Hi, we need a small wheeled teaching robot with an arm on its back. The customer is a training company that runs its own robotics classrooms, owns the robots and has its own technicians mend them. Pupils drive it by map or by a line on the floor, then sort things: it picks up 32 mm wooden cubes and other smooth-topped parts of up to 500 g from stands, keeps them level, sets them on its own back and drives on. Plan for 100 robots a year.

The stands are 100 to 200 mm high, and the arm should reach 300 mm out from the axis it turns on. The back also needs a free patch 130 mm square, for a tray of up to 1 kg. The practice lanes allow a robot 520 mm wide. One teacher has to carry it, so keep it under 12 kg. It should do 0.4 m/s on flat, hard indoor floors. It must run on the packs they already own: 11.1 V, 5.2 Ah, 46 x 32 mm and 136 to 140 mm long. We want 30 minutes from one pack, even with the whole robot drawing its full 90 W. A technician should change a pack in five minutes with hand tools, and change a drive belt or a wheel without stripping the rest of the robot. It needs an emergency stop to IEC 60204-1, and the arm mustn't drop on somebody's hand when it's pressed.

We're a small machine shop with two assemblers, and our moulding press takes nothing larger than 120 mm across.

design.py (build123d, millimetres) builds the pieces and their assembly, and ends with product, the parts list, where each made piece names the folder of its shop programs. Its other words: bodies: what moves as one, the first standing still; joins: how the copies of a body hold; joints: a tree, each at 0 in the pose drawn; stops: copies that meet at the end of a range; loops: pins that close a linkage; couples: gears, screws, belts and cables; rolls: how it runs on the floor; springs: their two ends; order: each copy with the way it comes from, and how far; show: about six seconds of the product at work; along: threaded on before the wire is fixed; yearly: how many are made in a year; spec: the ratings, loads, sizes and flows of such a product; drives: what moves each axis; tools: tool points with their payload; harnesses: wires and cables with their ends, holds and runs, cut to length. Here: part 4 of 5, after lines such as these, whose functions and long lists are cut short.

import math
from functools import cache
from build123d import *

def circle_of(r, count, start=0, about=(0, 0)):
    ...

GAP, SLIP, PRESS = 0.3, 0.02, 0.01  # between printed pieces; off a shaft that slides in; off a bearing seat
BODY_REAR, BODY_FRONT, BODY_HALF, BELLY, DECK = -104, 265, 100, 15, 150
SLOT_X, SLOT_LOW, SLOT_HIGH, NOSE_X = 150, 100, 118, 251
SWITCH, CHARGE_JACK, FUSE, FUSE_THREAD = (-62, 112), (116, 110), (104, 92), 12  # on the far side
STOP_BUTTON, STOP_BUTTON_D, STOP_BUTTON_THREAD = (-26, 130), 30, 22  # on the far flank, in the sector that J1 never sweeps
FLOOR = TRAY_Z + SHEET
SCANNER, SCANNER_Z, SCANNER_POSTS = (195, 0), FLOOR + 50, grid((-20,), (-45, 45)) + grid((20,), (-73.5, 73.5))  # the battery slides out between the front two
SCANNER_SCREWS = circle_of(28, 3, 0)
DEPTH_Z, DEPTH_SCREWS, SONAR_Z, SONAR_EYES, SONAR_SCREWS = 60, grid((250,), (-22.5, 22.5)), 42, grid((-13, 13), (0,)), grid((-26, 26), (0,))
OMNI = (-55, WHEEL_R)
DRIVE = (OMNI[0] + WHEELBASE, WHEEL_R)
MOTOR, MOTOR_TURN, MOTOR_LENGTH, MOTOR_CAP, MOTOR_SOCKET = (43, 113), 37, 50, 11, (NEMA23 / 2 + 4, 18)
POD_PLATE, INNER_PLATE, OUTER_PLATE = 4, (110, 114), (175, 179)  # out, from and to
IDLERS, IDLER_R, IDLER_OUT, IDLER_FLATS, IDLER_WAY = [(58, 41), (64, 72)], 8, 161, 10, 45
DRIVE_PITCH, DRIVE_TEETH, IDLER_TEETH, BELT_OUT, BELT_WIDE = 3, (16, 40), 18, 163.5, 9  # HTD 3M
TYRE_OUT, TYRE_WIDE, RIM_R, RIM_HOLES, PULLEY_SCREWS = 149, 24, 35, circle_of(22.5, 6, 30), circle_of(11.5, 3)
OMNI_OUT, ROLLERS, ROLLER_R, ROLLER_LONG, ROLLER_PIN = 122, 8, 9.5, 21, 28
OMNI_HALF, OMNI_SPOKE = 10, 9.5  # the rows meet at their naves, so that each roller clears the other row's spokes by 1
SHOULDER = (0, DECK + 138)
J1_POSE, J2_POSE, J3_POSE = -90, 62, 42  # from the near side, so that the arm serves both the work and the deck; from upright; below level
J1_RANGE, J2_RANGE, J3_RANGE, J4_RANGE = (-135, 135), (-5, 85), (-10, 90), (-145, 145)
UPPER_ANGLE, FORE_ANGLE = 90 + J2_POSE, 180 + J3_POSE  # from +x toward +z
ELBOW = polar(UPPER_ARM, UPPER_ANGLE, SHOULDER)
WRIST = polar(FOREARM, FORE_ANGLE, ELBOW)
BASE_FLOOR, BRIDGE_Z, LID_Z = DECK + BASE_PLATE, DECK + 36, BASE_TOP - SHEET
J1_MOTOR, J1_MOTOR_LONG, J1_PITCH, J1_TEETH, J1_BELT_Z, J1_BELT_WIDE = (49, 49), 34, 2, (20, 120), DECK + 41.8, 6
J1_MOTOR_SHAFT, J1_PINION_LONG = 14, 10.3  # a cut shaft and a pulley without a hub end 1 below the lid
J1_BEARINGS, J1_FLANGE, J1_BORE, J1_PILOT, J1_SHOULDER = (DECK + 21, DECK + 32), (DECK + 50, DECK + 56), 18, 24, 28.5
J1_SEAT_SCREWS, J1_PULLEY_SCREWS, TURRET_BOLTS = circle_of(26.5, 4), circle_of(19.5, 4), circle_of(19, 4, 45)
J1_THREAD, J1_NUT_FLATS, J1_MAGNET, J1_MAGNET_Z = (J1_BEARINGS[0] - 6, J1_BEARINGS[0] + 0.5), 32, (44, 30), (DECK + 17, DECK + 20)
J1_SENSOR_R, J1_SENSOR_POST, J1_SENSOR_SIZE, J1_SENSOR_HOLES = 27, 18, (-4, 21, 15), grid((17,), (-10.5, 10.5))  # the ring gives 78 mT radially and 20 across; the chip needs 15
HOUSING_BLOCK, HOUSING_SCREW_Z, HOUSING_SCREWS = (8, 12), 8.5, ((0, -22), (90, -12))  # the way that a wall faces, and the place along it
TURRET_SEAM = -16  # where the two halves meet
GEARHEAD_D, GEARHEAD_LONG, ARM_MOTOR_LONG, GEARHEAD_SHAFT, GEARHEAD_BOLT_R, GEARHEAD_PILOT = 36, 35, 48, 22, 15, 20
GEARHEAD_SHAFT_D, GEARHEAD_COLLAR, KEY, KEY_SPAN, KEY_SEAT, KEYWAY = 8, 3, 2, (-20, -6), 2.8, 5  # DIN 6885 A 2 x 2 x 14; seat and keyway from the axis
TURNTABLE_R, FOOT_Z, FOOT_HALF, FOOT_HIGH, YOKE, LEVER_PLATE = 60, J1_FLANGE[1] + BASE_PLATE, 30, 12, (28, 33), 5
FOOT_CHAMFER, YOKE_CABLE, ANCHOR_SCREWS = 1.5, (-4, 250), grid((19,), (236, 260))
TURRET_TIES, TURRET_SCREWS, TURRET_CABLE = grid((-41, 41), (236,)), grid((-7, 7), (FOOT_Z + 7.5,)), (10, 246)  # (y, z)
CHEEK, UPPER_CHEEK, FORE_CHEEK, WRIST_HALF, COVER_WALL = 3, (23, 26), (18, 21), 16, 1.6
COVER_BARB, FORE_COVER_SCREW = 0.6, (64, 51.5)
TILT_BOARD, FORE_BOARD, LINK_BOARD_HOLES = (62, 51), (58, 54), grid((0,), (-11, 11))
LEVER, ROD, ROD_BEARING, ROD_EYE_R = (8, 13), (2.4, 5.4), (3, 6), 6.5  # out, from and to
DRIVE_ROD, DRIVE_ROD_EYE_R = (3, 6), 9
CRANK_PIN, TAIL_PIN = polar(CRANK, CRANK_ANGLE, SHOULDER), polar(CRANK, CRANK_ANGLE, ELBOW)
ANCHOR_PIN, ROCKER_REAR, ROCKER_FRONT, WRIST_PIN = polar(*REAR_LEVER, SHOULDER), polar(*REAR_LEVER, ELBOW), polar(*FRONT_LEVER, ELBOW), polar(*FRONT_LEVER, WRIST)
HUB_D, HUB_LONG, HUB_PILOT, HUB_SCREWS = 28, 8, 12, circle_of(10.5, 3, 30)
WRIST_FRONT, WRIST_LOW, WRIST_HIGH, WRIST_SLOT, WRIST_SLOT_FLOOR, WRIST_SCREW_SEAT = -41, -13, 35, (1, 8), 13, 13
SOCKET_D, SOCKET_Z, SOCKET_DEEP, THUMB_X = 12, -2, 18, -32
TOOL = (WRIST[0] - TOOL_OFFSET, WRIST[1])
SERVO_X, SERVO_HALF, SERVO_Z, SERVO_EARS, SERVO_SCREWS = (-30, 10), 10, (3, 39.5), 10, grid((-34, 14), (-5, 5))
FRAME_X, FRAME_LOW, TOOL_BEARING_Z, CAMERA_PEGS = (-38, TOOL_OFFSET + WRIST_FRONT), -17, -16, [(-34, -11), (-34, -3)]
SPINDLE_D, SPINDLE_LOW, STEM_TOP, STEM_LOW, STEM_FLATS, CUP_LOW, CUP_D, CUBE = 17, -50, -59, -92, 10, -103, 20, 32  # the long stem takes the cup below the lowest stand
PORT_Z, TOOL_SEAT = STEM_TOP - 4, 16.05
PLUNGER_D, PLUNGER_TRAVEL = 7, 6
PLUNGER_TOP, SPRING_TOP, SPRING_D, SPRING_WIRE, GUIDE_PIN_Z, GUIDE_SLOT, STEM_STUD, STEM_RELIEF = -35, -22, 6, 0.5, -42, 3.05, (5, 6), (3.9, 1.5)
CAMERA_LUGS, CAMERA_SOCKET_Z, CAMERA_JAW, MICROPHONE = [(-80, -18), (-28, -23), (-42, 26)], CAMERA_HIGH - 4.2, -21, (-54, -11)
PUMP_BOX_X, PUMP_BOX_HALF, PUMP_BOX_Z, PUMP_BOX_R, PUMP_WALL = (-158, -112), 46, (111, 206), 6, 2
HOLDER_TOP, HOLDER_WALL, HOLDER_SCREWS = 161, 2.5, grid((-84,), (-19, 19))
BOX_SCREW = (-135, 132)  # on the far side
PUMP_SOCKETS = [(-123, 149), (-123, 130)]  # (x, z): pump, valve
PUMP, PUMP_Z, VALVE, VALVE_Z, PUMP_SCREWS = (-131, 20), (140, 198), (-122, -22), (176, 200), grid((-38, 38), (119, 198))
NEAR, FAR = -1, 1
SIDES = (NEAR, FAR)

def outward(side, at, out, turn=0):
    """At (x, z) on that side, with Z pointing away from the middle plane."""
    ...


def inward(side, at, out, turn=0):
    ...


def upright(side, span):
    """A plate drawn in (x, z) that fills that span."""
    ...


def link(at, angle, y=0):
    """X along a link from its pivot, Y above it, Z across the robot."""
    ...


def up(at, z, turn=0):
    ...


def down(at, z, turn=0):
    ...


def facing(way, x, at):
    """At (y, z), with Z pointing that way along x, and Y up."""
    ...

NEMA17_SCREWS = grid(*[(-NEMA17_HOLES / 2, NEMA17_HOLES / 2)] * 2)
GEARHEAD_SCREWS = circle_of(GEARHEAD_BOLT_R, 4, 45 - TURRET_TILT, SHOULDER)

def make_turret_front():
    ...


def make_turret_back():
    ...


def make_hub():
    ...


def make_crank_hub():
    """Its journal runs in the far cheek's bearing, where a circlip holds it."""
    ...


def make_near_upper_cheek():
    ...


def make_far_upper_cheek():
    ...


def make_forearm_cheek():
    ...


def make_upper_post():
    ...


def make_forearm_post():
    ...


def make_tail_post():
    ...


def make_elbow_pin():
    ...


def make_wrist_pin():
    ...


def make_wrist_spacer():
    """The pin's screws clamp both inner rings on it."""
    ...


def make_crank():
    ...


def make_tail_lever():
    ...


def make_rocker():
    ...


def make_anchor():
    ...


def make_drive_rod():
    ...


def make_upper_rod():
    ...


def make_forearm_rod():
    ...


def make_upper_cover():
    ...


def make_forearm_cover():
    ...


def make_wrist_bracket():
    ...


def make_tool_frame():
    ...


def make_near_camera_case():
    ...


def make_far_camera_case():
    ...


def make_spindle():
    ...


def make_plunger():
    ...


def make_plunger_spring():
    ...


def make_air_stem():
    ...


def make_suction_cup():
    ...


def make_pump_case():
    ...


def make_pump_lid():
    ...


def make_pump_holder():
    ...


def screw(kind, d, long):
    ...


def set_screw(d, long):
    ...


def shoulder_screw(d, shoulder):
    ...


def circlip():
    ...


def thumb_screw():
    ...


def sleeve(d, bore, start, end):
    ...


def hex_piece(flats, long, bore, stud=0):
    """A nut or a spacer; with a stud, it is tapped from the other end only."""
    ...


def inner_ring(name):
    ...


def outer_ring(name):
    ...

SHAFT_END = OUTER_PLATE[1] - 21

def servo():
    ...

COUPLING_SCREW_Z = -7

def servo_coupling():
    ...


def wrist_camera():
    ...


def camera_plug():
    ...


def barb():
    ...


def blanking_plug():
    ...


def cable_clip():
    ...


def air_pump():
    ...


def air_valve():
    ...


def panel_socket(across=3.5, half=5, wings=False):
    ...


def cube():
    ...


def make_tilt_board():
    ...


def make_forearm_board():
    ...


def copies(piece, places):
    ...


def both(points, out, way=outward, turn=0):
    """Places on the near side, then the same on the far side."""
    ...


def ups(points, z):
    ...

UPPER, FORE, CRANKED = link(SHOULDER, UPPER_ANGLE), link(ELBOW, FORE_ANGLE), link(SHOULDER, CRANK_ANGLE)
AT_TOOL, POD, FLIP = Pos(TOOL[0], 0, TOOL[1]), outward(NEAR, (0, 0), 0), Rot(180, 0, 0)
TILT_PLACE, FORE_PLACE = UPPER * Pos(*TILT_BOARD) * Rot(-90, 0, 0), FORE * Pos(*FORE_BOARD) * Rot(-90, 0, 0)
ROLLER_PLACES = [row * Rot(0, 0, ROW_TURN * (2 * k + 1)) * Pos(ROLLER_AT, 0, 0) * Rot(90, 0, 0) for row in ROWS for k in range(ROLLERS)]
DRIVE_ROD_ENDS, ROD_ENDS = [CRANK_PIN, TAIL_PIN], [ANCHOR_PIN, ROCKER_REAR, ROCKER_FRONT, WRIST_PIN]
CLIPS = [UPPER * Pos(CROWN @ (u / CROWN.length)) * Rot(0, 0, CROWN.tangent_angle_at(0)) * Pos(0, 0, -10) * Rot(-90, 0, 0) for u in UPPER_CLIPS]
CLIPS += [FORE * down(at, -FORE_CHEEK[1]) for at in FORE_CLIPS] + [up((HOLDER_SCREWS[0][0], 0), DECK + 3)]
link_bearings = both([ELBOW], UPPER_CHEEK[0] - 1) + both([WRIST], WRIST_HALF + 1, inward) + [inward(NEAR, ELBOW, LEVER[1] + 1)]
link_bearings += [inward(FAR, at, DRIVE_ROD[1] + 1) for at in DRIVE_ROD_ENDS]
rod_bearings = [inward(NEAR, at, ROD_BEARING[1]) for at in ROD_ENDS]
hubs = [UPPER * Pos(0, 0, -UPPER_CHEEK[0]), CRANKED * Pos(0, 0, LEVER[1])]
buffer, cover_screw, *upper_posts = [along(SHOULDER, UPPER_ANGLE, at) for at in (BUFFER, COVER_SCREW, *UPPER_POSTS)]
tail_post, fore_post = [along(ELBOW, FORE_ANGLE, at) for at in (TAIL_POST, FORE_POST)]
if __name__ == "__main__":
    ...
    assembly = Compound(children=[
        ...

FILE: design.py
        *copies(screw("ISO10642", 3, 10), both(GEARHEAD_SCREWS, YOKE[0], inward)),  # Gearhead screw
        Location() * make_turret_front(),  # Turret front-1
        Location() * make_turret_back(),  # Turret back-1

        *copies(screw("TAPPING", 2.9, 9.5), [facing(1, TURRET_SEAM + 2.5, at) for at in TURRET_TIES]),  # Turret tie screw
        *copies(screw("ISO7380", 3, 8), [facing(1, FOOT_HALF + 2.5, at) for at in TURRET_SCREWS]),  # Turret screw
        upright(NEAR, LEVER) * make_anchor(),  # Anchor-1
        *copies(hex_piece(5.5, YOKE[0] - LEVER[1], 3, 6), [outward(NEAR, at, LEVER[1]) for at in ANCHOR_SCREWS]),  # Anchor spacer
        *copies(screw("ISO10642", 3, 10), [outward(NEAR, at, YOKE[1]) for at in ANCHOR_SCREWS]),  # Anchor screw

        UPPER * Pos(0, 0, -UPPER_CHEEK[1]) * make_near_upper_cheek(),  # Near upper cheek-1
        UPPER * Pos(0, 0, UPPER_CHEEK[0]) * make_far_upper_cheek(),  # Far upper cheek-1
        hubs[0] * make_hub(),  # Hub-1
        hubs[1] * make_crank_hub(),  # Crank hub-1
        hubs[1] * circlip(),  # Hub circlip-1
        *copies(set_screw(4, 8), [hub * Pos(0, KEY_SEAT + KEY + 8, HUB_LONG / 2) * Rot(-90, 0, 0) for hub in hubs]),  # Hub set screw
        *copies(screw("ISO10642", 3, 10), [hub * down(at, -thick) for hub, thick in zip(hubs, (CHEEK, LEVER_PLATE)) for at in HUB_SCREWS]),  # Hub screw
        outward(FAR, SHOULDER, UPPER_CHEEK[0] - 1) * inner_ring("F6801"),  # Shoulder bearing inner-1
        outward(FAR, SHOULDER, UPPER_CHEEK[0] - 1) * outer_ring("F6801"),  # Shoulder bearing outer-1
        *copies(make_upper_post(), [inward(NEAR, at, UPPER_CHEEK[0]) for at in upper_posts]),  # Upper post
        *copies(screw("ISO10642", 3, 8), both(upper_posts, UPPER_CHEEK[1])),  # Upper post screw
        *copies(sleeve(8, 3, -5, 0), both([buffer], UPPER_CHEEK[0])),  # Elbow buffer
        *copies(screw("ISO7380", 3, 8), both([buffer], UPPER_CHEEK[1])),  # Buffer screw
        UPPER * make_upper_cover(),  # Upper cover-1
        *copies(sleeve(4, 3, -4, 0), both([cover_screw], UPPER_CHEEK[0])),  # Cover insert
        *copies(screw("ISO7380", 3, 8), both([cover_screw], UPPER_CHEEK[1])),  # Cover screw
        TILT_PLACE * make_tilt_board(),  # Tilt board-1
        FORE_PLACE * make_forearm_board(),  # Forearm board-1
        *copies(screw("TAPPING", 2.2, 6.5), [board * down(at, 0) for board in (TILT_PLACE, FORE_PLACE) for at in LINK_BOARD_HOLES]),  # Link board screw
        CRANKED * Pos(0, 0, LEVER[0]) * make_crank(),  # Crank-1
        link(CRANK_PIN, UPPER_ANGLE, DRIVE_ROD[0]) * make_drive_rod(),  # Drive rod-1
        *copies(shoulder_screw(5, 8), [inward(FAR, at, DRIVE_ROD[0] - 0.3) for at in DRIVE_ROD_ENDS]),  # Drive rod screw
        *copies(hex_piece(7, 3.2, 4), [outward(FAR, at, LEVER[1]) for at in DRIVE_ROD_ENDS]),  # Drive rod nut
        link(ANCHOR_PIN, UPPER_ANGLE, -ROD[1]) * make_upper_rod(),  # Upper rod-1
        link(ROCKER_FRONT, FORE_ANGLE, -ROD[1]) * make_forearm_rod(),  # Forearm rod-1
        *copies(inner_ring("MF84"), rod_bearings),  # Rod bearing inner
        *copies(outer_ring("MF84"), rod_bearings),  # Rod bearing outer
        *copies(sleeve(5.5, 4.1, 0, 2), [outward(NEAR, at, ROD_BEARING[1]) for at in ROD_ENDS[:-1]]),  # Rod spacer
        *copies(shoulder_screw(4, 5), [inward(NEAR, at, ROD_BEARING[0] - 0.3) for at in ROD_ENDS[:-1]]),  # Rod screw
        outward(NEAR, WRIST_PIN, WRIST_SCREW_SEAT + 0.3) * shoulder_screw(4, 12),  # Wrist rod screw-1
        outward(NEAR, ELBOW, LEVER[0]) * make_rocker(),  # Rocker-1
        *copies(inner_ring("F695"), link_bearings),  # Link bearing inner
        *copies(outer_ring("F695"), link_bearings),  # Link bearing outer
        *copies(make_forearm_cheek(), [FORE * Pos(0, 0, y) for y in (-FORE_CHEEK[1], FORE_CHEEK[0])]),  # Forearm cheek
        FORE * Pos(0, 0, LEVER[0]) * make_tail_lever(),  # Tail lever-1
        inward(NEAR, ELBOW, UPPER_CHEEK[1] - 0.2) * make_elbow_pin(),  # Elbow pin-1
        inward(NEAR, WRIST, FORE_CHEEK[1] - 0.2) * make_wrist_pin(),  # Wrist pin-1
        inward(NEAR, WRIST, WRIST_HALF - 3) * make_wrist_spacer(),  # Wrist spacer-1
        inward(NEAR, tail_post, FORE_CHEEK[0]) * make_tail_post(),  # Tail post-1
        inward(NEAR, fore_post, FORE_CHEEK[0]) * make_forearm_post(),  # Forearm post-1
        *copies(screw("ISO7380", 3, 8), both([tail_post, fore_post], FORE_CHEEK[1])),  # Forearm screw
        *copies(sleeve(7, 5.1, LEVER[1], FORE_CHEEK[0]), [outward(FAR, at, 0) for at in (ELBOW, tail_post)]),  # Tail spacer
        outward(NEAR, ELBOW, 0) * sleeve(7, 5.1, LEVER[1] + 1, FORE_CHEEK[0]),  # Rocker spacer-1
        *copies(sleeve(7, 5.1, 0, 1), both([ELBOW], FORE_CHEEK[1]) + both([WRIST], WRIST_HALF + 1) + [inward(FAR, at, LEVER[0]) for at in DRIVE_ROD_ENDS]),  # Shim washer
        *copies(screw("flanged", 3, 6), both([ELBOW], UPPER_CHEEK[1]) + both([WRIST], FORE_CHEEK[1])),  # Pin screw
        FORE * make_forearm_cover(),  # Forearm cover-1
        FORE * up(FORE_COVER_SCREW, FORE_CHEEK[1] + 0.1 + COVER_WALL) * screw("ISO7380", 3, 5),  # Forearm cover screw-1
        *copies(cable_clip(), CLIPS),  # Cable clip
        outward(NEAR, WRIST, 0) * make_wrist_bracket(),  # Wrist bracket-1
        down((WRIST[0] + THUMB_X, 0), WRIST[1] + SOCKET_Z - 14) * thumb_screw(),  # Thumb screw-1

        AT_TOOL * make_tool_frame(),  # Tool frame-1
        AT_TOOL * servo(),  # Servo-1
        AT_TOOL * sleeve(5.9, 0, -2, 11.9),  # Servo output-1
        *copies(screw("TAPPING", 2.2, 9.5), [AT_TOOL * up(at, SERVO_EARS + 2.5) for at in SERVO_SCREWS]),  # Servo screw
        AT_TOOL * servo_coupling(),  # Servo coupling-1
        AT_TOOL * Pos(0, -9, COUPLING_SCREW_Z) * Rot(90, 0, 0) * set_screw(3, 5),  # Coupling set screw-1
        AT_TOOL * Pos(0, 0, TOOL_BEARING_Z) * inner_ring("688"),  # Tool bearing inner-1
        AT_TOOL * Pos(0, 0, TOOL_BEARING_Z) * outer_ring("688"),  # Tool bearing outer-1
        AT_TOOL * make_spindle(),  # Spindle-1
        AT_TOOL * Pos(0, 0, PLUNGER_TOP) * make_plunger_spring(),  # Plunger spring-1
        AT_TOOL * make_plunger(),  # Plunger-1
        AT_TOOL * outward(FAR, (0, GUIDE_PIN_Z), -2) * sleeve(3, 0, 0, 10),  # Guide pin-1
        AT_TOOL * Rot(0, 0, 90) * make_air_stem(),  # Air stem-1
        AT_TOOL * Pos(STEM_FLATS / 2, 0, PORT_Z) * Rot(0, 90, 0) * barb(),  # Hose barb-1
        AT_TOOL * Pos(-STEM_FLATS / 2, 0, PORT_Z) * Rot(0, -90, 0) * blanking_plug(),  # Blanking plug-1
        AT_TOOL * make_suction_cup(),  # Suction cup-1
        AT_TOOL * Pos(5, -4, CUP_LOW) * cube(),  # Cube-1
        AT_TOOL * wrist_camera(),  # Wrist camera-1
        AT_TOOL * camera_plug(),  # Camera plug-1
        AT_TOOL * make_near_camera_case(),  # Near camera case-1
        AT_TOOL * make_far_camera_case(),  # Far camera case-1
        *copies(screw("TAPPING", 2.2, 6.5), [AT_TOOL * outward(NEAR, at, 2) for at in CAMERA_LUGS]),  # Camera screw

        Location() * make_pump_holder(),  # Pump holder-1
        *copies(screw("TAPPING", 2.9, 9.5), ups(HOLDER_SCREWS, DECK + 3)),  # Holder screw
        Location() * make_pump_case(),  # Pump case-1
        outward(FAR, BOX_SCREW, PUMP_BOX_HALF + GAP + HOLDER_WALL) * screw("TAPPING", 2.9, 9.5),  # Pump box screw-1
        Location() * make_pump_lid(),  # Pump lid-1
        *copies(screw("TAPPING", 2.9, 9.5), [facing(1, PUMP_BOX_X[1] - 2.8, at) for at in PUMP_SCREWS]),  # Pump case screw
        Location() * air_pump(),  # Air pump-1
        Location() * air_valve(),  # Air valve-1
        *copies(panel_socket(), [outward(NEAR, PUMP_SOCKETS[0], PUMP_BOX_HALF)]),  # Pump socket
        *copies(panel_socket(), [outward(NEAR, PUMP_SOCKETS[1], PUMP_BOX_HALF)]),  # Valve socket
    ])


# ================================================================ Pieces
def every(name, count, first=1):
    return [f"{name}-{k}" for k in range(first, first + count)]


def share(name, each, k):
    """The k-th lot of a piece's copies, counted from 0."""
    return every(name, each, k * each + 1)


def one(*names):
    return [f"{name}-1" for name in names]


def rings(name, k):
    return [f"{name} bearing inner-{k}", f"{name} bearing outer-{k}"]


def thread(d, start, end, male=False, pitch=None):
    return {"male": male, "d": d, "pitch": pitch or {2: 0.4, 3: 0.5, 4: 0.7, 5: 0.8}[d], "from": list(start), "to": list(end)}


def tapped(d, points, start, end):
    return [thread(d, (*at, start), (*at, end)) for at in points]


def stud(d, start, end, pitch=None):
    return [thread(d, (0, 0, start), (0, 0, end), True, pitch)]


def unit(what, grams, finish, material, threads=()):
    return {"bought": what, "grams": grams, "finish": finish, "material": material, **({"threads": list(threads)} if threads else {})}


ALLOY, SHEET_ALLOY, STAINLESS, STEEL, BRASS = "aluminium 6061-T6", "aluminium 5052-H32", "stainless steel 303", "steel", "brass C360"
FREE_CUTTING = "free-cutting steel 11SMnPb30"
WHITE, BLACK, ANODISED = "#ecece8 paint", "#232324 plastic", "#232324 anodised aluminium"
MADE = [
    (SHEET_ALLOY, ANODISED, ["Tray", "End panel"]),
    (SHEET_ALLOY, "aluminium", ["Arm seat", "Scanner plate"]),
    (SHEET_ALLOY, "#8a8a84 anodised aluminium", ["Base lid"]),
    (ALLOY, ANODISED, ["Inner plate", "Outer plate", "Pod mount", "Idler post", "Near yoke cheek", "Far yoke cheek", "Anchor", "Near upper cheek", "Far upper cheek", "Hub", "Upper post",
                       "Crank", "Crank hub", "Drive rod", "Upper rod", "Forearm rod", "Rocker", "Forearm cheek", "Tail lever", "Forearm post", "Wrist bracket", "Spindle"]),
    (ALLOY, "aluminium", ["Bearing spacer", "Axle spacer", "Drive rim", "Omni hub", "Base floor", "Bridge post", "Bridge", "J1 seat", "J1 shaft", "J1 spacer", "J1 locknut",
                          "Turntable", "Yoke foot", "Wrist spacer"]),
    (STAINLESS, "stainless steel", ["Axle", "Elbow pin", "Wrist pin", "Tail post"]),
    (BRASS, "nickel", ["Air stem"]),
    (FREE_CUTTING, "blackened steel", ["Plunger"]),
    ("stainless steel 304", "stainless steel", ["Plunger spring"]),
    ("PA12", "white plastic", ["Cable sleeve"]),
    ("PA12", WHITE, ["Upper shell", "Lower shell", "Near guard", "Far guard", "Turret front", "Turret back", "Upper cover", "Forearm cover", "Pump holder", "Pump case", "Stop box"]),
    ("PA12", "#d2d2cc paint", ["Base housing"]),
    ("PA12", "#66686a paint", ["Pump lid"]),
    ("PA12", "#e8c414 paint", ["Stop lid"]),
    ("PA12", "#232324 paint", ["Nose cap", "Near drum", "Far drum", "Near bar cover", "Far bar cover", "Tool frame", "Near camera case", "Far camera case"]),
    ("acrylic", "#2c2c30 plastic", ["Inlay", "Bar panel"]),
    ("resin", "#8fd0ff plastic", ["Light window"]),
    ("PA6-GF30", "#5c5e5c plastic", ["Omni half"]),
    ("PA6", "#5c5e5c plastic", ["Roller core"]),
    ("rubber NR", "#4c4e4c rubber", ["Roller"]),
    ("rubber NR", "black rubber", ["Tyre"]),
    ("silicone", "#e4e0d2 rubber", ["Suction cup"]),
    ("foam", "black foam", ["Battery pad", "Battery end pad"]),
    ("FR4", "green plastic", ["Drive board", "Arm board", "Encoder board", "J1 sensor board", "Light board", "Tilt board", "Forearm board"]),
]
STANDARD = {
    "ISO7380 M3x6": ["Panel screw", "Board screw", "Scanner screw", "Depth camera screw", "J1 sensor screw", "Drum screw", "Guard screw", "Bar screw", "Lid screw"],
    "ISO7380 M3x8": ["Shell screw", "Scanner post screw", "Bridge screw", "Turret screw", "Buffer screw", "Cover screw", "Forearm screw", "Housing screw"],
    "ISO7380 M3x5": ["Forearm cover screw"], "ISO7380 M3x10": ["Nose screw", "Shoulder buffer screw", "Crank buffer screw"], "ISO4762 M3x40": ["Omni screw"],
    "ISO7380 M4x8": ["Seat screw", "Computer screw"], "ISO7380 M4x12": ["Outer axle screw", "Yoke screw"], "ISO4032 M4": ["Drive rod nut"],
    "ISO7380 M5x10": ["Pod screw"], "ISO7380 M5x12": ["Mount screw"], "ISO7380 M5x25": ["Idler screw"], "ISO4017 M5x25": ["Tension screw"],
    # A spanner reaches these from the side, to tension the belts, to open a pod and to take the arm off
    "ISO4017 M3x6": ["J1 motor screw"], "ISO4017 M4x8": ["Arm screw"], "ISO4017 M4x12": ["Inner axle screw"], "ISO4017 M5x12": ["Idler post screw"],
    "ISO4762 M3x10": ["J1 pulley screw"], "ISO4762 M3x20": ["Wheel pulley screw"], "ISO4762 M4x10": ["Drive motor screw"], "ISO4762 M4x20": ["Turret bolt"],
    "ISO10642 M3x8": ["Floor screw", "J1 seat screw", "Upper post screw"], "ISO10642 M3x10": ["Gearhead screw", "Hub screw", "Anchor screw"],
    "ISO4026 M3x3": ["J1 set screw"], "ISO4026 M3x5": ["Coupling set screw"], "ISO4026 M3x6": ["Pulley set screw"], "ISO4026 M4x8": ["Hub set screw"],
    "TAPPING 2.2x6.5": ["Sonar screw", "Encoder screw", "Link board screw", "Camera screw"], "TAPPING 2.2x9.5": ["Servo screw"],
    "TAPPING 2.9x9.5": ["Seam screw", "Turret tie screw", "Holder screw", "Pump case screw", "Pump box screw", "Line sensor screw", "Stop lid screw"], "TAPPING 2.9x13": ["Stop box screw"],
    "CLINCH M3": ["Tray nut"], "CLINCH M4": ["Seat nut"], "STANDOFF M3x8": ["Board standoff"], "STANDOFF M4x4": ["Seat standoff"], "STANDOFF M4x25": ["Computer standoff"],
    "INSERT M3x4": ["Panel insert", "Nose insert", "Cover insert"], "ISO7089 M5": ["Idler washer"],
    "MAGNET 6x2.5": ["Encoder magnet"],  # magnetised across the diameter
    "ISO2338 3x28": ["Roller pin"], "ISO2338 3x10": ["Yoke dowel", "Guide pin"], "ISO4762 M5x10": ["Stop screw"], "ISO7040 M5": ["Stop nut"],
    "BEARING 688": ["Wheel bearing inner", "Wheel bearing outer", "Tool bearing inner", "Tool bearing outer"], "BEARING 6805": ["J1 bearing inner", "J1 bearing outer"],
    "SWITCH rocker": ["Main switch"], "JACK 5.5x2.1": ["Power jack"],
}
DRIVE_STEPPER = "NEMA 23 stepper motor 57 x 50 with socket, 1 N m, 2.8 A, 0.8 ohm, 2.2 mH"
J1_STEPPER = f"NEMA 17 stepper motor 42 x 34, D shaft cut to {J1_MOTOR_SHAFT} long by its supplier, 0.28 N m, 1.3 A, 2.4 ohm, 2.8 mH"
ARM_STEPPER = "NEMA 17 geared stepper motor 42 x 48, 0.59 N m, 2 A, 1.4 ohm, 3 mH, planetary gearbox 10:1 with keyed shaft, 4 N m at its output"
SERVO, LIDAR, IDLER = "digital servo 40 x 20, 5 V, 0.9 N m, 300 degrees", "laser scanner 72 x 41 with motor, 360 degrees, USB 5 V 2.5 W", "belt idler 16 x 10 with ball bearings, bore 5"
TOOTHED_IDLER = f"toothed belt idler HTD 3M, {IDLER_TEETH} teeth, 10 wide, with ball bearings, bore 5"
UNITS = {
    "Drive motor": unit(DRIVE_STEPPER, 605, "#38393a paint", STEEL), "Drive rotor": unit(DRIVE_STEPPER, 15, STEEL, STEEL),
    "J1 motor": unit(J1_STEPPER, 214, "black paint", STEEL, tapped(3, NEMA17_SCREWS, 0, -4.5)),
    "J1 rotor": unit(J1_STEPPER, 6, STEEL, STEEL),
    "Arm motor": unit(ARM_STEPPER, 490, "#2a2b30 paint", STEEL, tapped(3, circle_of(GEARHEAD_BOLT_R, 4, 45), 0, 6)), "Arm motor shaft": unit(ARM_STEPPER, 18, STEEL, STEEL),
    "Servo": unit(SERVO, 52, BLACK, "PA6-GF30"), "Servo output": unit(SERVO, 3, "brass", BRASS),
    "Scanner base": unit(LIDAR, 140, BLACK, "ABS", tapped(3, SCANNER_SCREWS, 0, 6)), "Scanner head": unit(LIDAR, 70, BLACK, "ABS"),
    "Idler sleeve": unit(IDLER, 3, STEEL, STEEL), "Idler": unit(IDLER, 6, "aluminium", ALLOY),
    "Toothed idler sleeve": unit(TOOTHED_IDLER, 3, STEEL, STEEL), "Toothed idler": unit(TOOTHED_IDLER, 6, "aluminium", ALLOY),
    **{f"{name} bearing {ring}": unit(f"flanged ball bearing {size}", grams * part, STEEL, STEEL)
       for name, size, grams in (("Shoulder", "F6801ZZ 12x21x5", 6.6), ("Link", "F695ZZ 5x13x4", 2.8), ("Rod", "MF84ZZ 4x8x3", 0.8)) for ring, part in (("inner", 0.25), ("outer", 0.75))},
    "Motor pulley": unit("timing pulley HTD 3M, 16 teeth, bore 6.35", 8, "aluminium", ALLOY, [thread(3, (9, 0, SHAFT_END + 2.5), (3.2, 0, SHAFT_END + 2.5))]),
    "Wheel pulley": unit("timing pulley HTD 3M, 40 teeth, bolt-on, bore 16", 36, "aluminium", ALLOY),  # bored and drilled by its supplier
    "J1 motor pulley": unit(f"timing pulley GT2, 20 teeth, bore 5, flanged, without hub, {J1_PINION_LONG} long, tapped M3 through its teeth", 3, "aluminium", ALLOY,
                            [thread(3, (6, 0, J1_BELT_WIDE / 2), (2.5, 0, J1_BELT_WIDE / 2))]),
    "J1 pulley": unit("timing pulley GT2, 120 teeth, bolt-on, bore 28.5", 91, "aluminium", ALLOY),  # bored and drilled by its supplier
    "Drive belt": unit("timing belt HTD 495-3M, 9 wide", 11, "black rubber", "rubber CR"), "J1 belt": unit("timing belt GT2, 294 long, 6 wide", 3, "black rubber", "rubber CR"),
    "J1 magnet": unit("sintered neodymium ring magnet N42, 44 x 30 x 3, magnetised across the diameter", 18, "nickel", STEEL),
    "Shaft key": unit("parallel key DIN 6885 A 2 x 2 x 14", 0.4, STEEL, STEEL), "Hub circlip": {**unit("circlip DIN 471 12 x 1", 0.5, "blackened steel", "spring steel"), "flexible": True},
    "Drive rod screw": unit("shoulder screw 5 x 8, M4", 3, "stainless steel", STAINLESS, stud(4, -8.3, -14.3)),
    "Rod screw": unit("shoulder screw 4 x 5, M3", 1.3, "stainless steel", STAINLESS, stud(3, -5.3, -10.3)),
    "Wrist rod screw": unit("shoulder screw 4 x 12, M3", 2, "stainless steel", STAINLESS, stud(3, -12.3, -17.3)),
    "Pin screw": unit("flanged button head screw M3x6", 0.7, "stainless steel", STAINLESS, stud(3, 0, -6)),
    "Thumb screw": unit("knurled thumb screw M4x10", 4, ANODISED, STEEL, stud(4, 0, -10)),
    "Scanner post": unit("hexagon spacer M3x50, female both ends", 3, "aluminium", ALLOY, tapped(3, [(0, 0)], 0, SCANNER_Z - FLOOR)),
    **{name: unit(f"hexagon spacer M3x{long}, male and female", grams, "brass", BRASS, tapped(3, [(0, 0)], long, long - 8) + stud(3, 0, -6))
       for name, long, grams in (("Lid post", 12, 2.5), ("Anchor spacer", 15, 3.1), ("Crank buffer post", 15, 3.1), ("J1 sensor post", J1_SENSOR_POST, 3.8))},
    "Housing block": unit("threaded mounting block 8 x 8 x 12, M3", 5.5, "nickel", BRASS, [*tapped(3, [(0, 0)], 0, 7), thread(3, (4, 0, HOUSING_SCREW_Z), (-4, 0, HOUSING_SCREW_Z))]),
    "Rod spacer": unit("spacer ring 4 x 5.5 x 2", 0.2, STEEL, STEEL),
    "Tail spacer": unit("spacer ring 5 x 7 x 5", 0.7, STEEL, STEEL), "Rocker spacer": unit("spacer ring 5 x 7 x 4", 0.6, STEEL, STEEL),
    "Shim washer": unit("shim washer 5 x 7 x 1", 0.15, STEEL, STEEL),
    **dict.fromkeys(("Elbow buffer", "Shoulder buffer", "Crank buffer"),
                    unit("stop buffer 8 x 5, rubber on an M3 brass bush", 0.8, "black rubber", BRASS, tapped(3, [(0, 0)], 0, -5))),
    "Servo coupling": unit("servo shaft coupling, 25-tooth spline to 8", 6, ANODISED, ALLOY, [thread(3, (0, -9.3, COUPLING_SCREW_Z), (0, -4, COUPLING_SCREW_Z))]),
    "Hose barb": unit("barbed fitting M3 with sealing ring, for 4 x 2.5 hose", 1, "nickel", BRASS, stud(3, 0, -3)),
    "Blanking plug": unit("blanking plug M3 with sealing ring", 0.8, "nickel", BRASS, stud(3, 0, -3)),
    "Computer": unit("fanless mini PC 12 V 15 W, wide input from 9 V, with power key, Wi-Fi, VGA, Ethernet and USB", 520, "#6c7480 paint", ALLOY),
    "Battery": unit("lithium battery pack 11.1 V 5200 mAh with protection board, balancer, thermistor and pull strap", 420, "blue plastic", "PVC"),
    "Depth camera": unit("depth camera 90 x 25 x 25, USB 5 V 2 W", 72, BLACK, ALLOY, tapped(3, DEPTH_SCREWS, DEPTH_Z, DEPTH_Z + 5)),
    "Wrist camera": unit("USB camera module 36 across with lens and USB-C socket, 5 V 1 W", 20, BLACK, "ABS"), "Camera plug": unit("moulded USB-C plug of the camera cable", 2, BLACK, "PVC"),
    "Sonar": unit("ultrasonic range sensor module 3.3 to 5 V", 9, "aluminium", "FR4"), "Line sensor": unit("infrared line sensor module, three channels, 3.3 V", 8, BLACK, "FR4"),
    "Jack nut": unit("panel nut M8x1", 0.7, "nickel", BRASS, [thread(8, (0, 0, 0), (0, 0, 2), pitch=1)]),
    "Stop button": unit("emergency stop button 22 mm, latching, one normally closed contact 10 A 24 V DC", 28, "#c8201a plastic", "PA6", stud(STOP_BUTTON_THREAD, 0, -12, 1)),
    "Stop button nut": unit("panel nut M22x1", 2, BLACK, "PA6", [thread(STOP_BUTTON_THREAD, (0, 0, 0), (0, 0, 4), pitch=1)]),
    "Fuse holder": unit("panel fuse holder with a 5 x 20 fuse, 10 A", 6, BLACK, "PA6", stud(FUSE_THREAD, 0, -9, 1)),
    "Fuse holder nut": unit("panel nut M12x1", 0.3, BLACK, "PA6", [thread(FUSE_THREAD, (0, 0, 0), (0, 0, 3), pitch=1)]),
    "Arm socket": unit("latching panel socket Mini-Fit Plus HCS 2x2, 13 A, with leads", 2.5, BLACK, "PA6"),
    "Red lamp": unit("panel LED 5 mm, red, 2 V 10 mA, with leads", 1, "#ff6a3c plastic", "PC"),
    "Green lamp": unit("panel LED 5 mm, green, 2 V 10 mA, with leads", 1, "#46e070 plastic", "PC"),
    "Aerial socket": unit("SMA bulkhead socket with lead", 4, "brass", BRASS, stud(6.35, 0, 10, 0.706)),
    "Aerial nut": unit("SMA panel nut 1/4-36", 0.5, "brass", BRASS, [thread(6.35, (0, 0, 0), (0, 0, 2), pitch=0.706)]),
    "Aerial": unit("Wi-Fi rod aerial, right-angle SMA", 16, BLACK, "ABS", [thread(6.35, (0, 0, 5), (0, 0, 10), pitch=0.706)]),
    "Grommet": unit("rubber grommet, bore 14, for a 17 hole in 2 mm", 1, "black rubber", "rubber EPDM"),
    "Tray grommet": unit("rubber grommet, bore 16, for a 20 hole in 2 mm", 1, "black rubber", "rubber EPDM"),
    "Light pipe": unit("light pipe 3 x 40", 0.4, "#8ef0b0 plastic", "PC"), "Cable clip": unit("self-adhesive twin cable clip for 3 and 4 mm", 0.3, "white plastic", "PA6"),
    "Tie mount": unit("self-adhesive cable tie mount 10 x 10", 0.2, "white plastic", "PA6"),
    "Air pump": unit("diaphragm vacuum pump 27 x 58, 12 V 3 W, -50 kPa", 62, STEEL, STEEL), "Air valve": unit("3/2 solenoid air valve 12 V 1.5 W", 16, STEEL, STEEL),
    "Pump socket": unit("panel socket JST XH 2, green", 0.6, "#3f9a58 plastic", "PA6"), "Valve socket": unit("panel socket JST XH 2, red", 0.6, "#8c2c24 plastic", "PA6"),
    "Cube": {**unit("wooden practice cube 32 mm", 20, "#2a2a2a paint", "beech"), "prop": True},
}
PIECES = {
    **{name: {"folder": name.lower().replace(" ", "_"), "material": material, "finish": finish} for material, finish, names in MADE for name in names},
    **{name: {"bought": size} for size, names in STANDARD.items() for name in names},
    **UNITS,
}
PIECES["J1 shaft"]["threads"] = stud(25, *J1_THREAD, 1.5) + tapped(3, J1_PULLEY_SCREWS, *J1_FLANGE) + tapped(4, TURRET_BOLTS, *J1_FLANGE)
PIECES["J1 locknut"]["threads"] = [thread(25, (0, 0, J1_THREAD[0]), (0, 0, J1_BEARINGS[0]), pitch=1.5)]
PIECES["Plunger"]["threads"] = tapped(STEM_STUD[0], [(0, 0)], STEM_TOP, STEM_TOP + 8)
PIECES["Air stem"]["threads"] = stud(STEM_STUD[0], STEM_TOP + STEM_RELIEF[1], STEM_TOP + STEM_STUD[1]) + [thread(3, (0, side * STEM_FLATS / 2, PORT_Z), (0, side * 1.3, PORT_Z)) for side in SIDES]
for bright in ("Buffer screw", "Cover screw", "Forearm screw", "Omni screw", "Panel screw"):
    PIECES[bright]["finish"] = "stainless steel"


# ================================================================ Bodies, joints and joins
ACROSS, UPWARD = [0, -1, 0], [0, 0, 1]
HANDS = list(enumerate(zip(SIDES, ("near", "far"))))


def point(at, y=0):
    return [at[0], y, at[1]]


def hinge(name, on, moves, at, axis=ACROSS, span=None, pose=0):
    return {"name": name, "type": "hinge", "on": on, "moves": moves, "at": list(at), "axis": list(axis), **({"range": [end - pose for end in span]} if span else {})}


BODIES = {
    "chassis": ["Tray-1"],
    "scanner head": one("Scanner head"),
    "J1 rotor": one("J1 rotor", "J1 motor pulley", "J1 set screw"),
    "turret": [*one("J1 shaft", "J1 spacer", "J1 locknut", "J1 magnet", "Cable sleeve", "J1 pulley", "Turntable", "Stop screw", "Stop nut"),
               *one("Yoke foot", "Near yoke cheek", "Far yoke cheek", "Turret front", "Turret back", "Anchor", "Crank buffer", "Crank buffer post", "Crank buffer screw"), "Tie mount-3", *every("Tie mount", 2, 5),
               *[copy for name, count in (("J1 bearing inner", 2), ("J1 pulley screw", 4), ("Turret bolt", 4), ("Yoke dowel", 4), ("Yoke screw", 4), ("Arm motor", 2), ("Gearhead screw", 8),
                                          ("Turret tie screw", 2), ("Turret screw", 2), ("Anchor spacer", 2), ("Anchor screw", 2), ("Shoulder buffer", 4), ("Shoulder buffer screw", 4)) for copy in every(name, count)]],
    "upper arm": [*one("Near upper cheek", "Far upper cheek", "Hub", "Hub set screw", "Arm motor shaft", "Shaft key", "Shoulder bearing outer", "Upper cover", "Tilt board"), *every("Hub screw", 3), *every("Upper post screw", 4),
                  *[copy for name in ("Upper post", "Elbow buffer", "Buffer screw", "Cover insert", "Cover screw", "Cable clip", "Link board screw", "Link bearing outer") for copy in every(name, 2)]],
    "crank": ["Crank-1", "Crank hub-1", "Hub circlip-1", "Hub set screw-2", "Arm motor shaft-2", "Shaft key-2", "Shoulder bearing inner-1", *share("Hub screw", 3, 1)],
    "forearm": [*one("Tail lever", "Elbow pin", "Wrist pin", "Wrist spacer", "Tail post", "Forearm post", "Rocker spacer", "Forearm cover", "Forearm cover screw", "Forearm board"),
                *share("Link board screw", 2, 1), *share("Cable clip", 2, 1),
                *[copy for name, count in (("Forearm cheek", 2), ("Link bearing inner", 5), ("Forearm screw", 4), ("Tail spacer", 2), ("Shim washer", 4), ("Pin screw", 4)) for copy in every(name, count)]],
    "drive rod": ["Drive rod-1", *every("Link bearing outer", 2, 6)],
    "rear level rod": ["Upper rod-1", *share("Rod bearing outer", 2, 0)],
    "front level rod": ["Forearm rod-1", *share("Rod bearing outer", 2, 1)],
    "rocker": ["Rocker-1", "Link bearing outer-5"],
    "wrist": [*one("Wrist bracket", "Wrist rod screw", "Thumb screw", "Tool frame", "Servo", "Tool bearing outer", "Wrist camera", "Camera plug", "Near camera case", "Far camera case"),
              *share("Link bearing outer", 2, 1), "Rod bearing inner-4", *every("Servo screw", 4), *every("Camera screw", 3)],
    "tool": one("Spindle", "Servo output", "Servo coupling", "Coupling set screw", "Tool bearing inner", "Plunger spring"),
    "cup": one("Plunger", "Guide pin", "Air stem", "Hose barb", "Blanking plug", "Suction cup", "Cube"),  # only the vacuum holds the cube
}
for k, body in enumerate(("turret", "rocker", "rocker"), 1):
    BODIES[body] += [f"{name}-{k}" for name in ("Rod bearing inner", "Rod spacer", "Rod screw")]
for k, body in enumerate(("crank", "forearm"), 1):
    BODIES[body] += [f"Link bearing inner-{k + 5}", f"Shim washer-{k + 4}", f"Drive rod screw-{k}", f"Drive rod nut-{k}"]

JOINTS = [
    hinge("J1", "chassis", "turret", (0, 0, J1_BEARINGS[1]), UPWARD, J1_RANGE, J1_POSE),
    hinge("J2", "turret", "upper arm", point(SHOULDER), ACROSS, J2_RANGE, J2_POSE),
    hinge("J3", "turret", "crank", point(SHOULDER), ACROSS, J3_RANGE, J3_POSE),
    hinge("elbow", "upper arm", "forearm", point(ELBOW)),  # J2 and J3 together keep it between 15 degrees (buffers) and 146 (drive rod on the posts)
    hinge("wrist", "forearm", "wrist", point(WRIST)),
    hinge("J4", "wrist", "tool", point(TOOL), UPWARD, J4_RANGE),
    {"name": "plunger", "type": "slide", "on": "tool", "moves": "cup", "at": [TOOL[0], 0, TOOL[1] + SPINDLE_LOW], "axis": UPWARD, "range": [0, PLUNGER_TRAVEL]},
    hinge("crank pin", "crank", "drive rod", point(CRANK_PIN)),
    hinge("anchor pin", "turret", "rear level rod", point(ANCHOR_PIN)),
    hinge("rocker", "forearm", "rocker", point(ELBOW)),
    hinge("rocker pin", "rocker", "front level rod", point(ROCKER_FRONT)),
    hinge("J1 rotor", "chassis", "J1 rotor", (*J1_MOTOR, BRIDGE_Z), UPWARD),
    hinge("scanner", "chassis", "scanner head", (*SCANNER, SLOT_LOW), UPWARD),
]
LOOPS = [{"between": pair, "at": point(at), "axis": ACROSS} for pair, at in
         ((["drive rod", "forearm"], TAIL_PIN), (["rear level rod", "rocker"], ROCKER_REAR), (["front level rod", "wrist"], WRIST_PIN))]
COUPLES = [{"follows": "J1 rotor", "drive": "J1", "between": ["J1 motor pulley-1", "J1 pulley-1"], "belt": "J1 belt-1"}]


def joined(how, first, seconds):
    return [[second, first, how] for second in seconds]


# Set screws, shoulder screws, the pins' and axles' screws, the air stem and the J1 locknut go in with thread locker
JOINS = [
    *joined("press", "Tray-1", every("Tray nut", 4) + every("Computer standoff", 4) + every("Board standoff", 4)),
    *joined("press", "Arm seat-1", every("Seat nut", 4) + every("Seat standoff", 4)),
    *joined("press", "Base floor-1", share("Board standoff", 4, 1)),
    *joined("press", "Yoke foot-1", every("Yoke dowel", 4)),
    *joined("press", "J1 seat-1", every("J1 bearing outer", 2)),
    *[[f"Shaft key-{k}", f"Arm motor shaft-{k}", "press"] for k in (1, 2)], ["Guide pin-1", "Plunger-1", "press"], ["Hub circlip-1", "Crank hub-1", "snap"],
    # The flanged bearings are a light press, with retaining compound
    ["Shoulder bearing outer-1", "Far upper cheek-1", "press"],
    *[[f"Link bearing outer-{k}", seat, "press"] for k, seat in enumerate(one("Near upper cheek", "Far upper cheek", "Wrist bracket", "Wrist bracket", "Rocker", "Drive rod", "Drive rod"), 1)],
    *[[ring, eye, "press"] for k, eye in enumerate(("Upper rod-1", "Forearm rod-1")) for ring in share("Rod bearing outer", 2, k)],
    # The knurled inserts are melted in
    *joined("press", "Lower shell-1", every("Panel insert", 4)[::2]), *joined("press", "Upper shell-1", every("Panel insert", 4)[1::2]),
    *joined("press", "Nose cap-1", every("Nose insert", 2)), *joined("press", "Upper cover-1", every("Cover insert", 2)),
    ["Servo coupling-1", "Servo output-1", "press"],  # a spline, drawn on by the servo's own centre screw
    ["Main switch-1", "Tray-1", "snap"], ["Arm socket-1", "End panel-1", "snap"], ["Camera plug-1", "Wrist camera-1", "snap"],
    ["Suction cup-1", "Air stem-1", "press"],  # stretched over the collar, and tight on the neck
    *[["Upper cover-1", cheek, "snap"] for cheek in one("Near upper cheek", "Far upper cheek")],
    *[["Forearm cover-1", cheek, "snap"] for cheek in every("Forearm cheek", 2)],
    ["Tool bearing outer-1", "Tool frame-1", "glue"], ["J1 magnet-1", "J1 locknut-1", "glue"], ["Cable sleeve-1", "J1 shaft-1", "glue"], ["Light pipe-1", "Base lid-1", "glue"],
    *joined("glue", "Tray-1", ["Red lamp-1", *every("Green lamp", 2)]), *joined("glue", "Pump case-1", one("Air pump", "Air valve", "Pump socket", "Valve socket")),
    # Pads, clips and tie mounts are self-adhesive
    ["Scanner plate-1", "Battery pad-1", "glue"], ["Tie mount-3", "Near yoke cheek-1", "glue"], *joined("glue", "Base floor-1", [*every("Tie mount", 2), "Tie mount-4"]), ["Cable clip-5", "Pump holder-1", "glue"],
    *[["Lower shell-1", pad, "glue"] for pad in every("Battery end pad", 2)], *joined("glue", "Anchor-1", every("Tie mount", 2, 5)),
    *joined("glue", "Forearm cheek-1", every("Cable clip", 2, 3)), *joined("glue", "Upper cover-1", every("Cable clip", 2)),
]

for k, (side, hand) in HANDS:
    n = k + 1
    BODIES[f"{hand} wheel"] = [f"Drive rim-{n}", f"Tyre-{n}", f"Wheel pulley-{n}", *share("Wheel pulley screw", 3, k), *share("Wheel bearing outer", 2, 2 * k + 1)]
    BODIES[f"{hand} omni"] = [f"Omni hub-{n}", *share("Omni half", 4, k), *share("Omni screw", 4, k), *share("Roller pin", 2 * ROLLERS, k), *share("Wheel bearing outer", 2, 2 * k)]
    BODIES[f"{hand} rotor"] = [f"{name}-{n}" for name in ("Drive rotor", "Motor pulley", "Pulley set screw", "Encoder magnet")]
    JOINTS += [hinge(f"{hand} {name}", "chassis", f"{hand} {name}", point(at, side * out), (0, 1, 0))
               for name, at, out in (("wheel", DRIVE, TYRE_OUT), ("omni", OMNI, OMNI_OUT + 2 * OMNI_HALF), ("rotor", MOTOR, OUTER_PLATE[1]), ("idler 1", IDLERS[0], BELT_OUT), ("idler 2", IDLERS[1], BELT_OUT))]
    COUPLES.append({"follows": f"{hand} rotor", "drive": f"{hand} wheel", "between": [f"Motor pulley-{n}", f"Wheel pulley-{n}"], "belt": f"Drive belt-{n}"})
    for i, idler in enumerate((f"Toothed idler-{n}", f"Idler-{n}"), 1):
        BODIES[f"{hand} idler {i}"] = [idler]
        COUPLES.append({"follows": f"{hand} idler {i}", "drive": f"{hand} wheel", "between": [idler, f"Wheel pulley-{n}"], "belt": f"Drive belt-{n}", "crossed": i == 2})
    JOINS += [
        *joined("press", f"Omni hub-{n}", share("Wheel bearing outer", 2, 2 * k)),
        *joined("press", f"Drive rim-{n}", share("Wheel bearing outer", 2, 2 * k + 1)),
        [f"Tyre-{n}", f"Drive rim-{n}", "overmould"], [f"Encoder magnet-{n}", f"Drive rotor-{n}", "glue"], [f"Light window-{n}", f"Inlay-{n}", "glue"],
        # On double-sided tape, which insulates the board, and peels off to bare the covers' screws
        [f"Light board-{n}", f"Outer plate-{n}", "glue"], [f"{hand.title()} guard-1", f"Inlay-{n}", "glue"], [f"Bar panel-{n}", f"{hand.title()} bar cover-1", "glue"],
    ]
for k, place in enumerate(ROLLER_PLACES, 1):
    BODIES[f"roller {k}"] = [f"Roller-{k}", f"Roller core-{k}"]
    JOINTS.append(hinge(f"roller {k}", "near omni" if k <= 2 * ROLLERS else "far omni", f"roller {k}", place.position, place.z_axis.direction))
    JOINS.append([f"Roller-{k}", f"Roller core-{k}", "overmould"])


# ================================================================ Order of assembly
ABOVE, BELOW, AHEAD, BEHIND, NEAR_SIDE, FAR_SIDE = (0, 0, 1), (0, 0, -1), (1, 0, 0), (-1, 0, 0), (0, -1, 0), (0, 1, 0)


def put(names, way=None, travel=40):
    return {"put": [names] if isinstance(names, str) else list(names), **({"from": list(way), "travel": travel} if way else {})}


def group(name, *steps):
    return {"group": name, "steps": list(steps)}


def pod_steps(k, side, hand):
    n, outside, inside, handed = k + 1, (0, side, 0), (0, -side, 0), hand.title()

    def bearings(wheel):
        return [put(rings("Wheel", 2 * wheel + 1), inside), put(f"Bearing spacer-{wheel + 1}", outside, 50), put(rings("Wheel", 2 * wheel + 2), outside)]

    # Tyres and rollers are cured on their rims and cores, not pushed on
    def row(r):
        numbers = range(r * ROLLERS + 1, (r + 1) * ROLLERS + 1)
        rollers = [group(f"roller {i}", put(f"Roller core-{i}"), *[put(f"{name}-{i}", tuple(ROLLER_PLACES[i - 1].z_axis.direction)) for name in ("Roller", "Roller pin")]) for i in numbers]
        return [put(f"Omni half-{2 * r + 1}", outside), *rollers, *[put(f"@roller {i}", outside) for i in numbers], put(f"Omni half-{2 * r + 2}", outside)]

    return [
        group(f"{hand} omni", put(f"Omni hub-{n}"), *bearings(2 * k), *row(2 * k), *row(2 * k + 1), put(share("Omni screw", 4, k), outside, 50)),
        group(f"{hand} wheel", put(f"Drive rim-{n}"), put(f"Tyre-{n}", outside), *bearings(2 * k + 1), put(f"Wheel pulley-{n}", outside), put(share("Wheel pulley screw", 3, k), outside)),
        group(f"{hand} drum", put(f"{handed} drum-1"), put(f"Encoder board-{n}", outside), put(share("Encoder screw", 2, k), outside)),
        *[group(f"{hand} {wheel} axle", put(f"Axle-{i}"), put(f"@{hand} {wheel}", outside, 70), put(f"Axle spacer-{i}", outside)) for i, wheel in enumerate(("omni", "wheel"), 2 * k + 1)],
        group(f"{hand} inner plate", put(f"Inner plate-{n}"), put(share("Pod mount", 3, k), inside), put(share("Mount screw", 3, k), outside)),
        # A pod is built on its outer plate, and opens from the inner one: the belt goes on before the drum, and is changed with the covers on
        group(f"{hand} pod", put(f"Outer plate-{n}"), put([f"Drive motor-{n}", f"Drive rotor-{n}"], outside), put(share("Drive motor screw", 4, k), outside, 70),
              put(f"Motor pulley-{n}", inside), put(f"Pulley set screw-{n}", AHEAD, 15), put(f"Encoder magnet-{n}", inside), put(f"Light board-{n}", outside, 60),
              put([f"Tension screw-{n}", f"Idler screw-{n}"], outside, 80), *[put([f"{name} sleeve-{n}", f"{name}-{n}"], inside) for name in ("Toothed idler", "Idler")], put(share("Idler post", 2, k), inside),
              put(f"@{hand} omni axle", inside), put(f"@{hand} wheel axle", inside), put(share("Outer axle screw", 2, k), outside),
              {"put": [f"Drive belt-{n}"], "in_place": "wound"},  # the endless belt passes over the tyre, and is walked over the flanges with the idler slid back
              put(f"@{hand} drum", inside, 60), put(share("Drum screw", 3, k), inside, 50),
              put(f"@{hand} inner plate", inside), put(share("Inner axle screw", 2, k), inside), put(share("Idler washer", 2, k), inside), put(share("Idler post screw", 2, k), inside)),
        put(f"@{hand} pod", outside), put(share("Pod screw", 3, k), inside, 15),
    ]


def guard_steps(k, side, hand):
    n, outside, handed = k + 1, (0, side, 0), hand.title()
    return [
        put(f"{handed} guard-1", outside, 80), put(share("Guard screw", 2, k), outside),
        group(f"{hand} inlay", put(f"Inlay-{n}"), put(f"Light window-{n}", (0, -side, 0)), put(f"Grommet-{n}", outside)), put(f"@{hand} inlay", outside, 60),
        put(f"{handed} bar cover-1", outside), put(share("Bar screw", 2, k), outside), put(f"Bar panel-{n}", outside),
    ]


def rod_group(name, copy, bearing, first, lever_side):
    return group(name, put(copy), *[put(rings(bearing, k), lever_side) for k in (first, first + 1)])


OVER_UPPER, OVER_FORE = tuple(UPPER.y_axis.direction), tuple(FORE.y_axis.direction)
ORDER = [
    put("Tray-1"), put(every("Tray nut", 4), ABOVE), put(every("Computer standoff", 4) + every("Board standoff", 4), BELOW),
    put("Tray grommet-1", NEAR_SIDE), put("Tray grommet-2", FAR_SIDE),
    *[step for k, (side, hand) in HANDS for step in pod_steps(k, side, hand)],
    put("Main switch-1", FAR_SIDE, 20), put("Power jack-1", FAR_SIDE, 16), put("Jack nut-1", NEAR_SIDE),
    group("stop lid", put("Stop lid-1"), put("Stop button-1", ABOVE), put("Stop button nut-1", BELOW)),
    group("stop box", put("Stop box-1"), put("@stop lid", ABOVE, 45), put(every("Stop lid screw", 4), ABOVE)),
    put("@stop box", FAR_SIDE, 20), put(every("Stop box screw", 2), NEAR_SIDE, 20),
    put(["Red lamp-1", *every("Green lamp", 2)], NEAR_SIDE, 12),
    put("Aerial socket-1", FAR_SIDE), put("Aerial nut-1", NEAR_SIDE, 15),
    put("Drive board-1", ABOVE, 130), put(every("Board screw", 4), ABOVE), put("Computer-1", BEHIND, 130), put(every("Computer screw", 4), ABOVE),
    put("Fuse holder-1", FAR_SIDE), put("Fuse holder nut-1", NEAR_SIDE),
    *[step for k, (side, hand) in HANDS for step in guard_steps(k, side, hand)],
    put(every("Scanner post", 4), ABOVE), put(every("Scanner post screw", 4), BELOW),
    group("scanner", put("Scanner plate-1"), put(one("Scanner base", "Scanner head"), ABOVE), put(every("Scanner screw", 3), BELOW), put("Battery pad-1", BELOW)),
    put("@scanner", ABOVE), put(every("Scanner post screw", 4, 5), ABOVE),
    group("seat", put("Arm seat-1"), put(every("Seat nut", 2), FAR_SIDE), put(every("Seat nut", 2, 3), NEAR_SIDE), put(every("Seat standoff", 4), BELOW)),
    put("@seat", ABOVE), put(every("Seat screw", 2), NEAR_SIDE, 12), put(every("Seat screw", 2, 3), FAR_SIDE, 12),
    put("Lower shell-1", BELOW, 90), put(every("Shell screw", 4), BELOW), put("Battery end pad-1", FAR_SIDE, 20), put("Battery end pad-2", NEAR_SIDE, 20),
    put("Upper shell-1", ABOVE, 100), put(every("Seam screw", 4), BELOW, 80), put("Battery-1", AHEAD, 80),
    group("nose", put("Nose cap-1"), put(every("Nose insert", 2), BELOW), put("Depth camera-1", BEHIND), put(every("Depth camera screw", 2), BELOW, 60),
          put("Sonar-1", BEHIND), put(every("Sonar screw", 2), BEHIND), put("Line sensor-1", BELOW), put(every("Line sensor screw", 2), BELOW)),
    put("@nose", AHEAD, 45), put(every("Nose screw", 2), BELOW),
    put(every("Panel insert", 4), BEHIND), group("end panel", put("End panel-1"), put("Arm socket-1", BEHIND)),
    put("@end panel", BEHIND), put(every("Panel screw", 4), BEHIND), put("Aerial-1", NEAR_SIDE, 8),

    group("base floor", put("Base floor-1"), put(share("Board standoff", 4, 1), BELOW), put(every("Bridge post", 4) + every("Housing block", 2), ABOVE), put(every("Floor screw", 6), BELOW)),
    put("@base floor", ABOVE), put(every("Arm screw", 4), ABOVE), put([*every("Tie mount", 2), "Tie mount-4"], ABOVE), put("Arm board-1", ABOVE), put(share("Board screw", 4, 1), ABOVE),
    group("J1 shaft", put("J1 shaft-1"), put("J1 pulley-1", BELOW), put(every("J1 pulley screw", 4), BELOW)),
    group("J1 locknut", put("J1 locknut-1"), put("J1 magnet-1", ABOVE)),
    group("bridge", put("Bridge-1"), put("J1 seat-1", BELOW), put(every("J1 seat screw", 4), ABOVE), put(rings("J1", 1), BELOW), put("J1 spacer-1", ABOVE), put(rings("J1", 2), ABOVE),
          put(one("J1 motor", "J1 rotor"), BELOW), put(every("J1 motor screw", 4), ABOVE), put("J1 motor pulley-1", ABOVE), put("J1 set screw-1", AHEAD),
          put("@J1 shaft", ABOVE), put("@J1 locknut", BELOW), put(every("J1 sensor post", 2), BELOW), put("J1 sensor board-1", BELOW), put(every("J1 sensor screw", 2), BELOW),
          {"put": ["J1 belt-1"], "in_place": "wound"},  # an endless belt, walked over the flanges with the motor slid inward
          put(every("Lid post", 3), ABOVE)),
    put("@bridge", ABOVE), put(every("Bridge screw", 4), ABOVE),
    put("Base lid-1", ABOVE), put(every("Lid screw", 3), ABOVE), put("Light pipe-1", ABOVE, 50), put("Base housing-1", ABOVE, 70), put("Housing screw-1", AHEAD, 15), put("Housing screw-2", FAR_SIDE, 15),
    group("turntable", put("Turntable-1"), put("Stop screw-1", BELOW), put("Stop nut-1", ABOVE)),
    put("@turntable", ABOVE), put("Yoke foot-1", ABOVE), put(every("Turret bolt", 4), ABOVE), put("Cable sleeve-1", ABOVE, 65),
    put(every("Yoke dowel", 2), NEAR_SIDE), put(every("Yoke dowel", 2, 3), FAR_SIDE),

    rod_group("drive rod", "Drive rod-1", "Link", 6, FAR_SIDE), rod_group("rear rod", "Upper rod-1", "Rod", 1, NEAR_SIDE), rod_group("front rod", "Forearm rod-1", "Rod", 3, NEAR_SIDE),
    group("crank", put("Crank-1"), put("Crank hub-1", FAR_SIDE), put(share("Hub screw", 3, 1), NEAR_SIDE)),
    group("drive linkage", put("@drive rod"), put(every("Drive rod screw", 2), NEAR_SIDE), put(every("Shim washer", 2, 5), FAR_SIDE), put("@crank", FAR_SIDE), put("Tail lever-1", FAR_SIDE),
          put(every("Drive rod nut", 2), FAR_SIDE)),
    group("wrist", put("Wrist bracket-1"), put(rings("Link", 3), NEAR_SIDE), put("Wrist pin-1", NEAR_SIDE, 50), put("Wrist spacer-1", FAR_SIDE), put(rings("Link", 4), FAR_SIDE)),
    group("anchor", put("Anchor-1"), put(every("Anchor spacer", 2), NEAR_SIDE), put(every("Tie mount", 2, 5), FAR_SIDE)),
    group("levelling linkage", put("Rocker-1"), put(rings("Link", 5), NEAR_SIDE), put(every("Rod spacer", 2, 2), FAR_SIDE), put("@rear rod", FAR_SIDE), put("@front rod", FAR_SIDE),
          put(every("Rod screw", 2, 2), FAR_SIDE), put("Rod spacer-1", NEAR_SIDE), put("@anchor", NEAR_SIDE), put("Rod screw-1", FAR_SIDE),
          put("@wrist", BELOW), put("Wrist rod screw-1", NEAR_SIDE)),
    group("near cheek", put("Near upper cheek-1"), put("Hub-1", FAR_SIDE), put(every("Hub screw", 3), NEAR_SIDE), put(rings("Link", 1), FAR_SIDE),
          put("Elbow buffer-1", FAR_SIDE), put("Buffer screw-1", NEAR_SIDE), put(every("Upper post", 2), FAR_SIDE), put(every("Upper post screw", 2), NEAR_SIDE)),
    group("far cheek", put("Far upper cheek-1"), put(rings("Shoulder", 1), NEAR_SIDE), put(rings("Link", 2), NEAR_SIDE), put("Elbow buffer-2", NEAR_SIDE), put("Buffer screw-2", FAR_SIDE)),
    group("links", put("@drive linkage"), put(one("Elbow pin", "Tail post"), NEAR_SIDE), put(every("Tail spacer", 2), FAR_SIDE), put("@levelling linkage", NEAR_SIDE, 60),
          put("Rocker spacer-1", NEAR_SIDE), put("Shim washer-3", NEAR_SIDE), put("Shim washer-4", FAR_SIDE),
          put("Forearm cheek-2", FAR_SIDE), put("Forearm post-1", NEAR_SIDE, 50), put("Forearm cheek-1", NEAR_SIDE),
          put([*every("Forearm screw", 2), "Pin screw-3", "Shim washer-1"], NEAR_SIDE), put([*every("Forearm screw", 2, 3), "Pin screw-4", "Shim washer-2"], FAR_SIDE),
          put("@near cheek", NEAR_SIDE, 60), put("@far cheek", FAR_SIDE), put("Hub circlip-1", FAR_SIDE), put("Pin screw-1", NEAR_SIDE), put(["Pin screw-2", *every("Upper post screw", 2, 3)], FAR_SIDE),
          put(every("Cable clip", 2, 3), NEAR_SIDE)),
    group("far yoke", put("Far yoke cheek-1"), put("Crank buffer post-1", NEAR_SIDE), put("Crank buffer screw-1", FAR_SIDE), put("Crank buffer-1", NEAR_SIDE)),
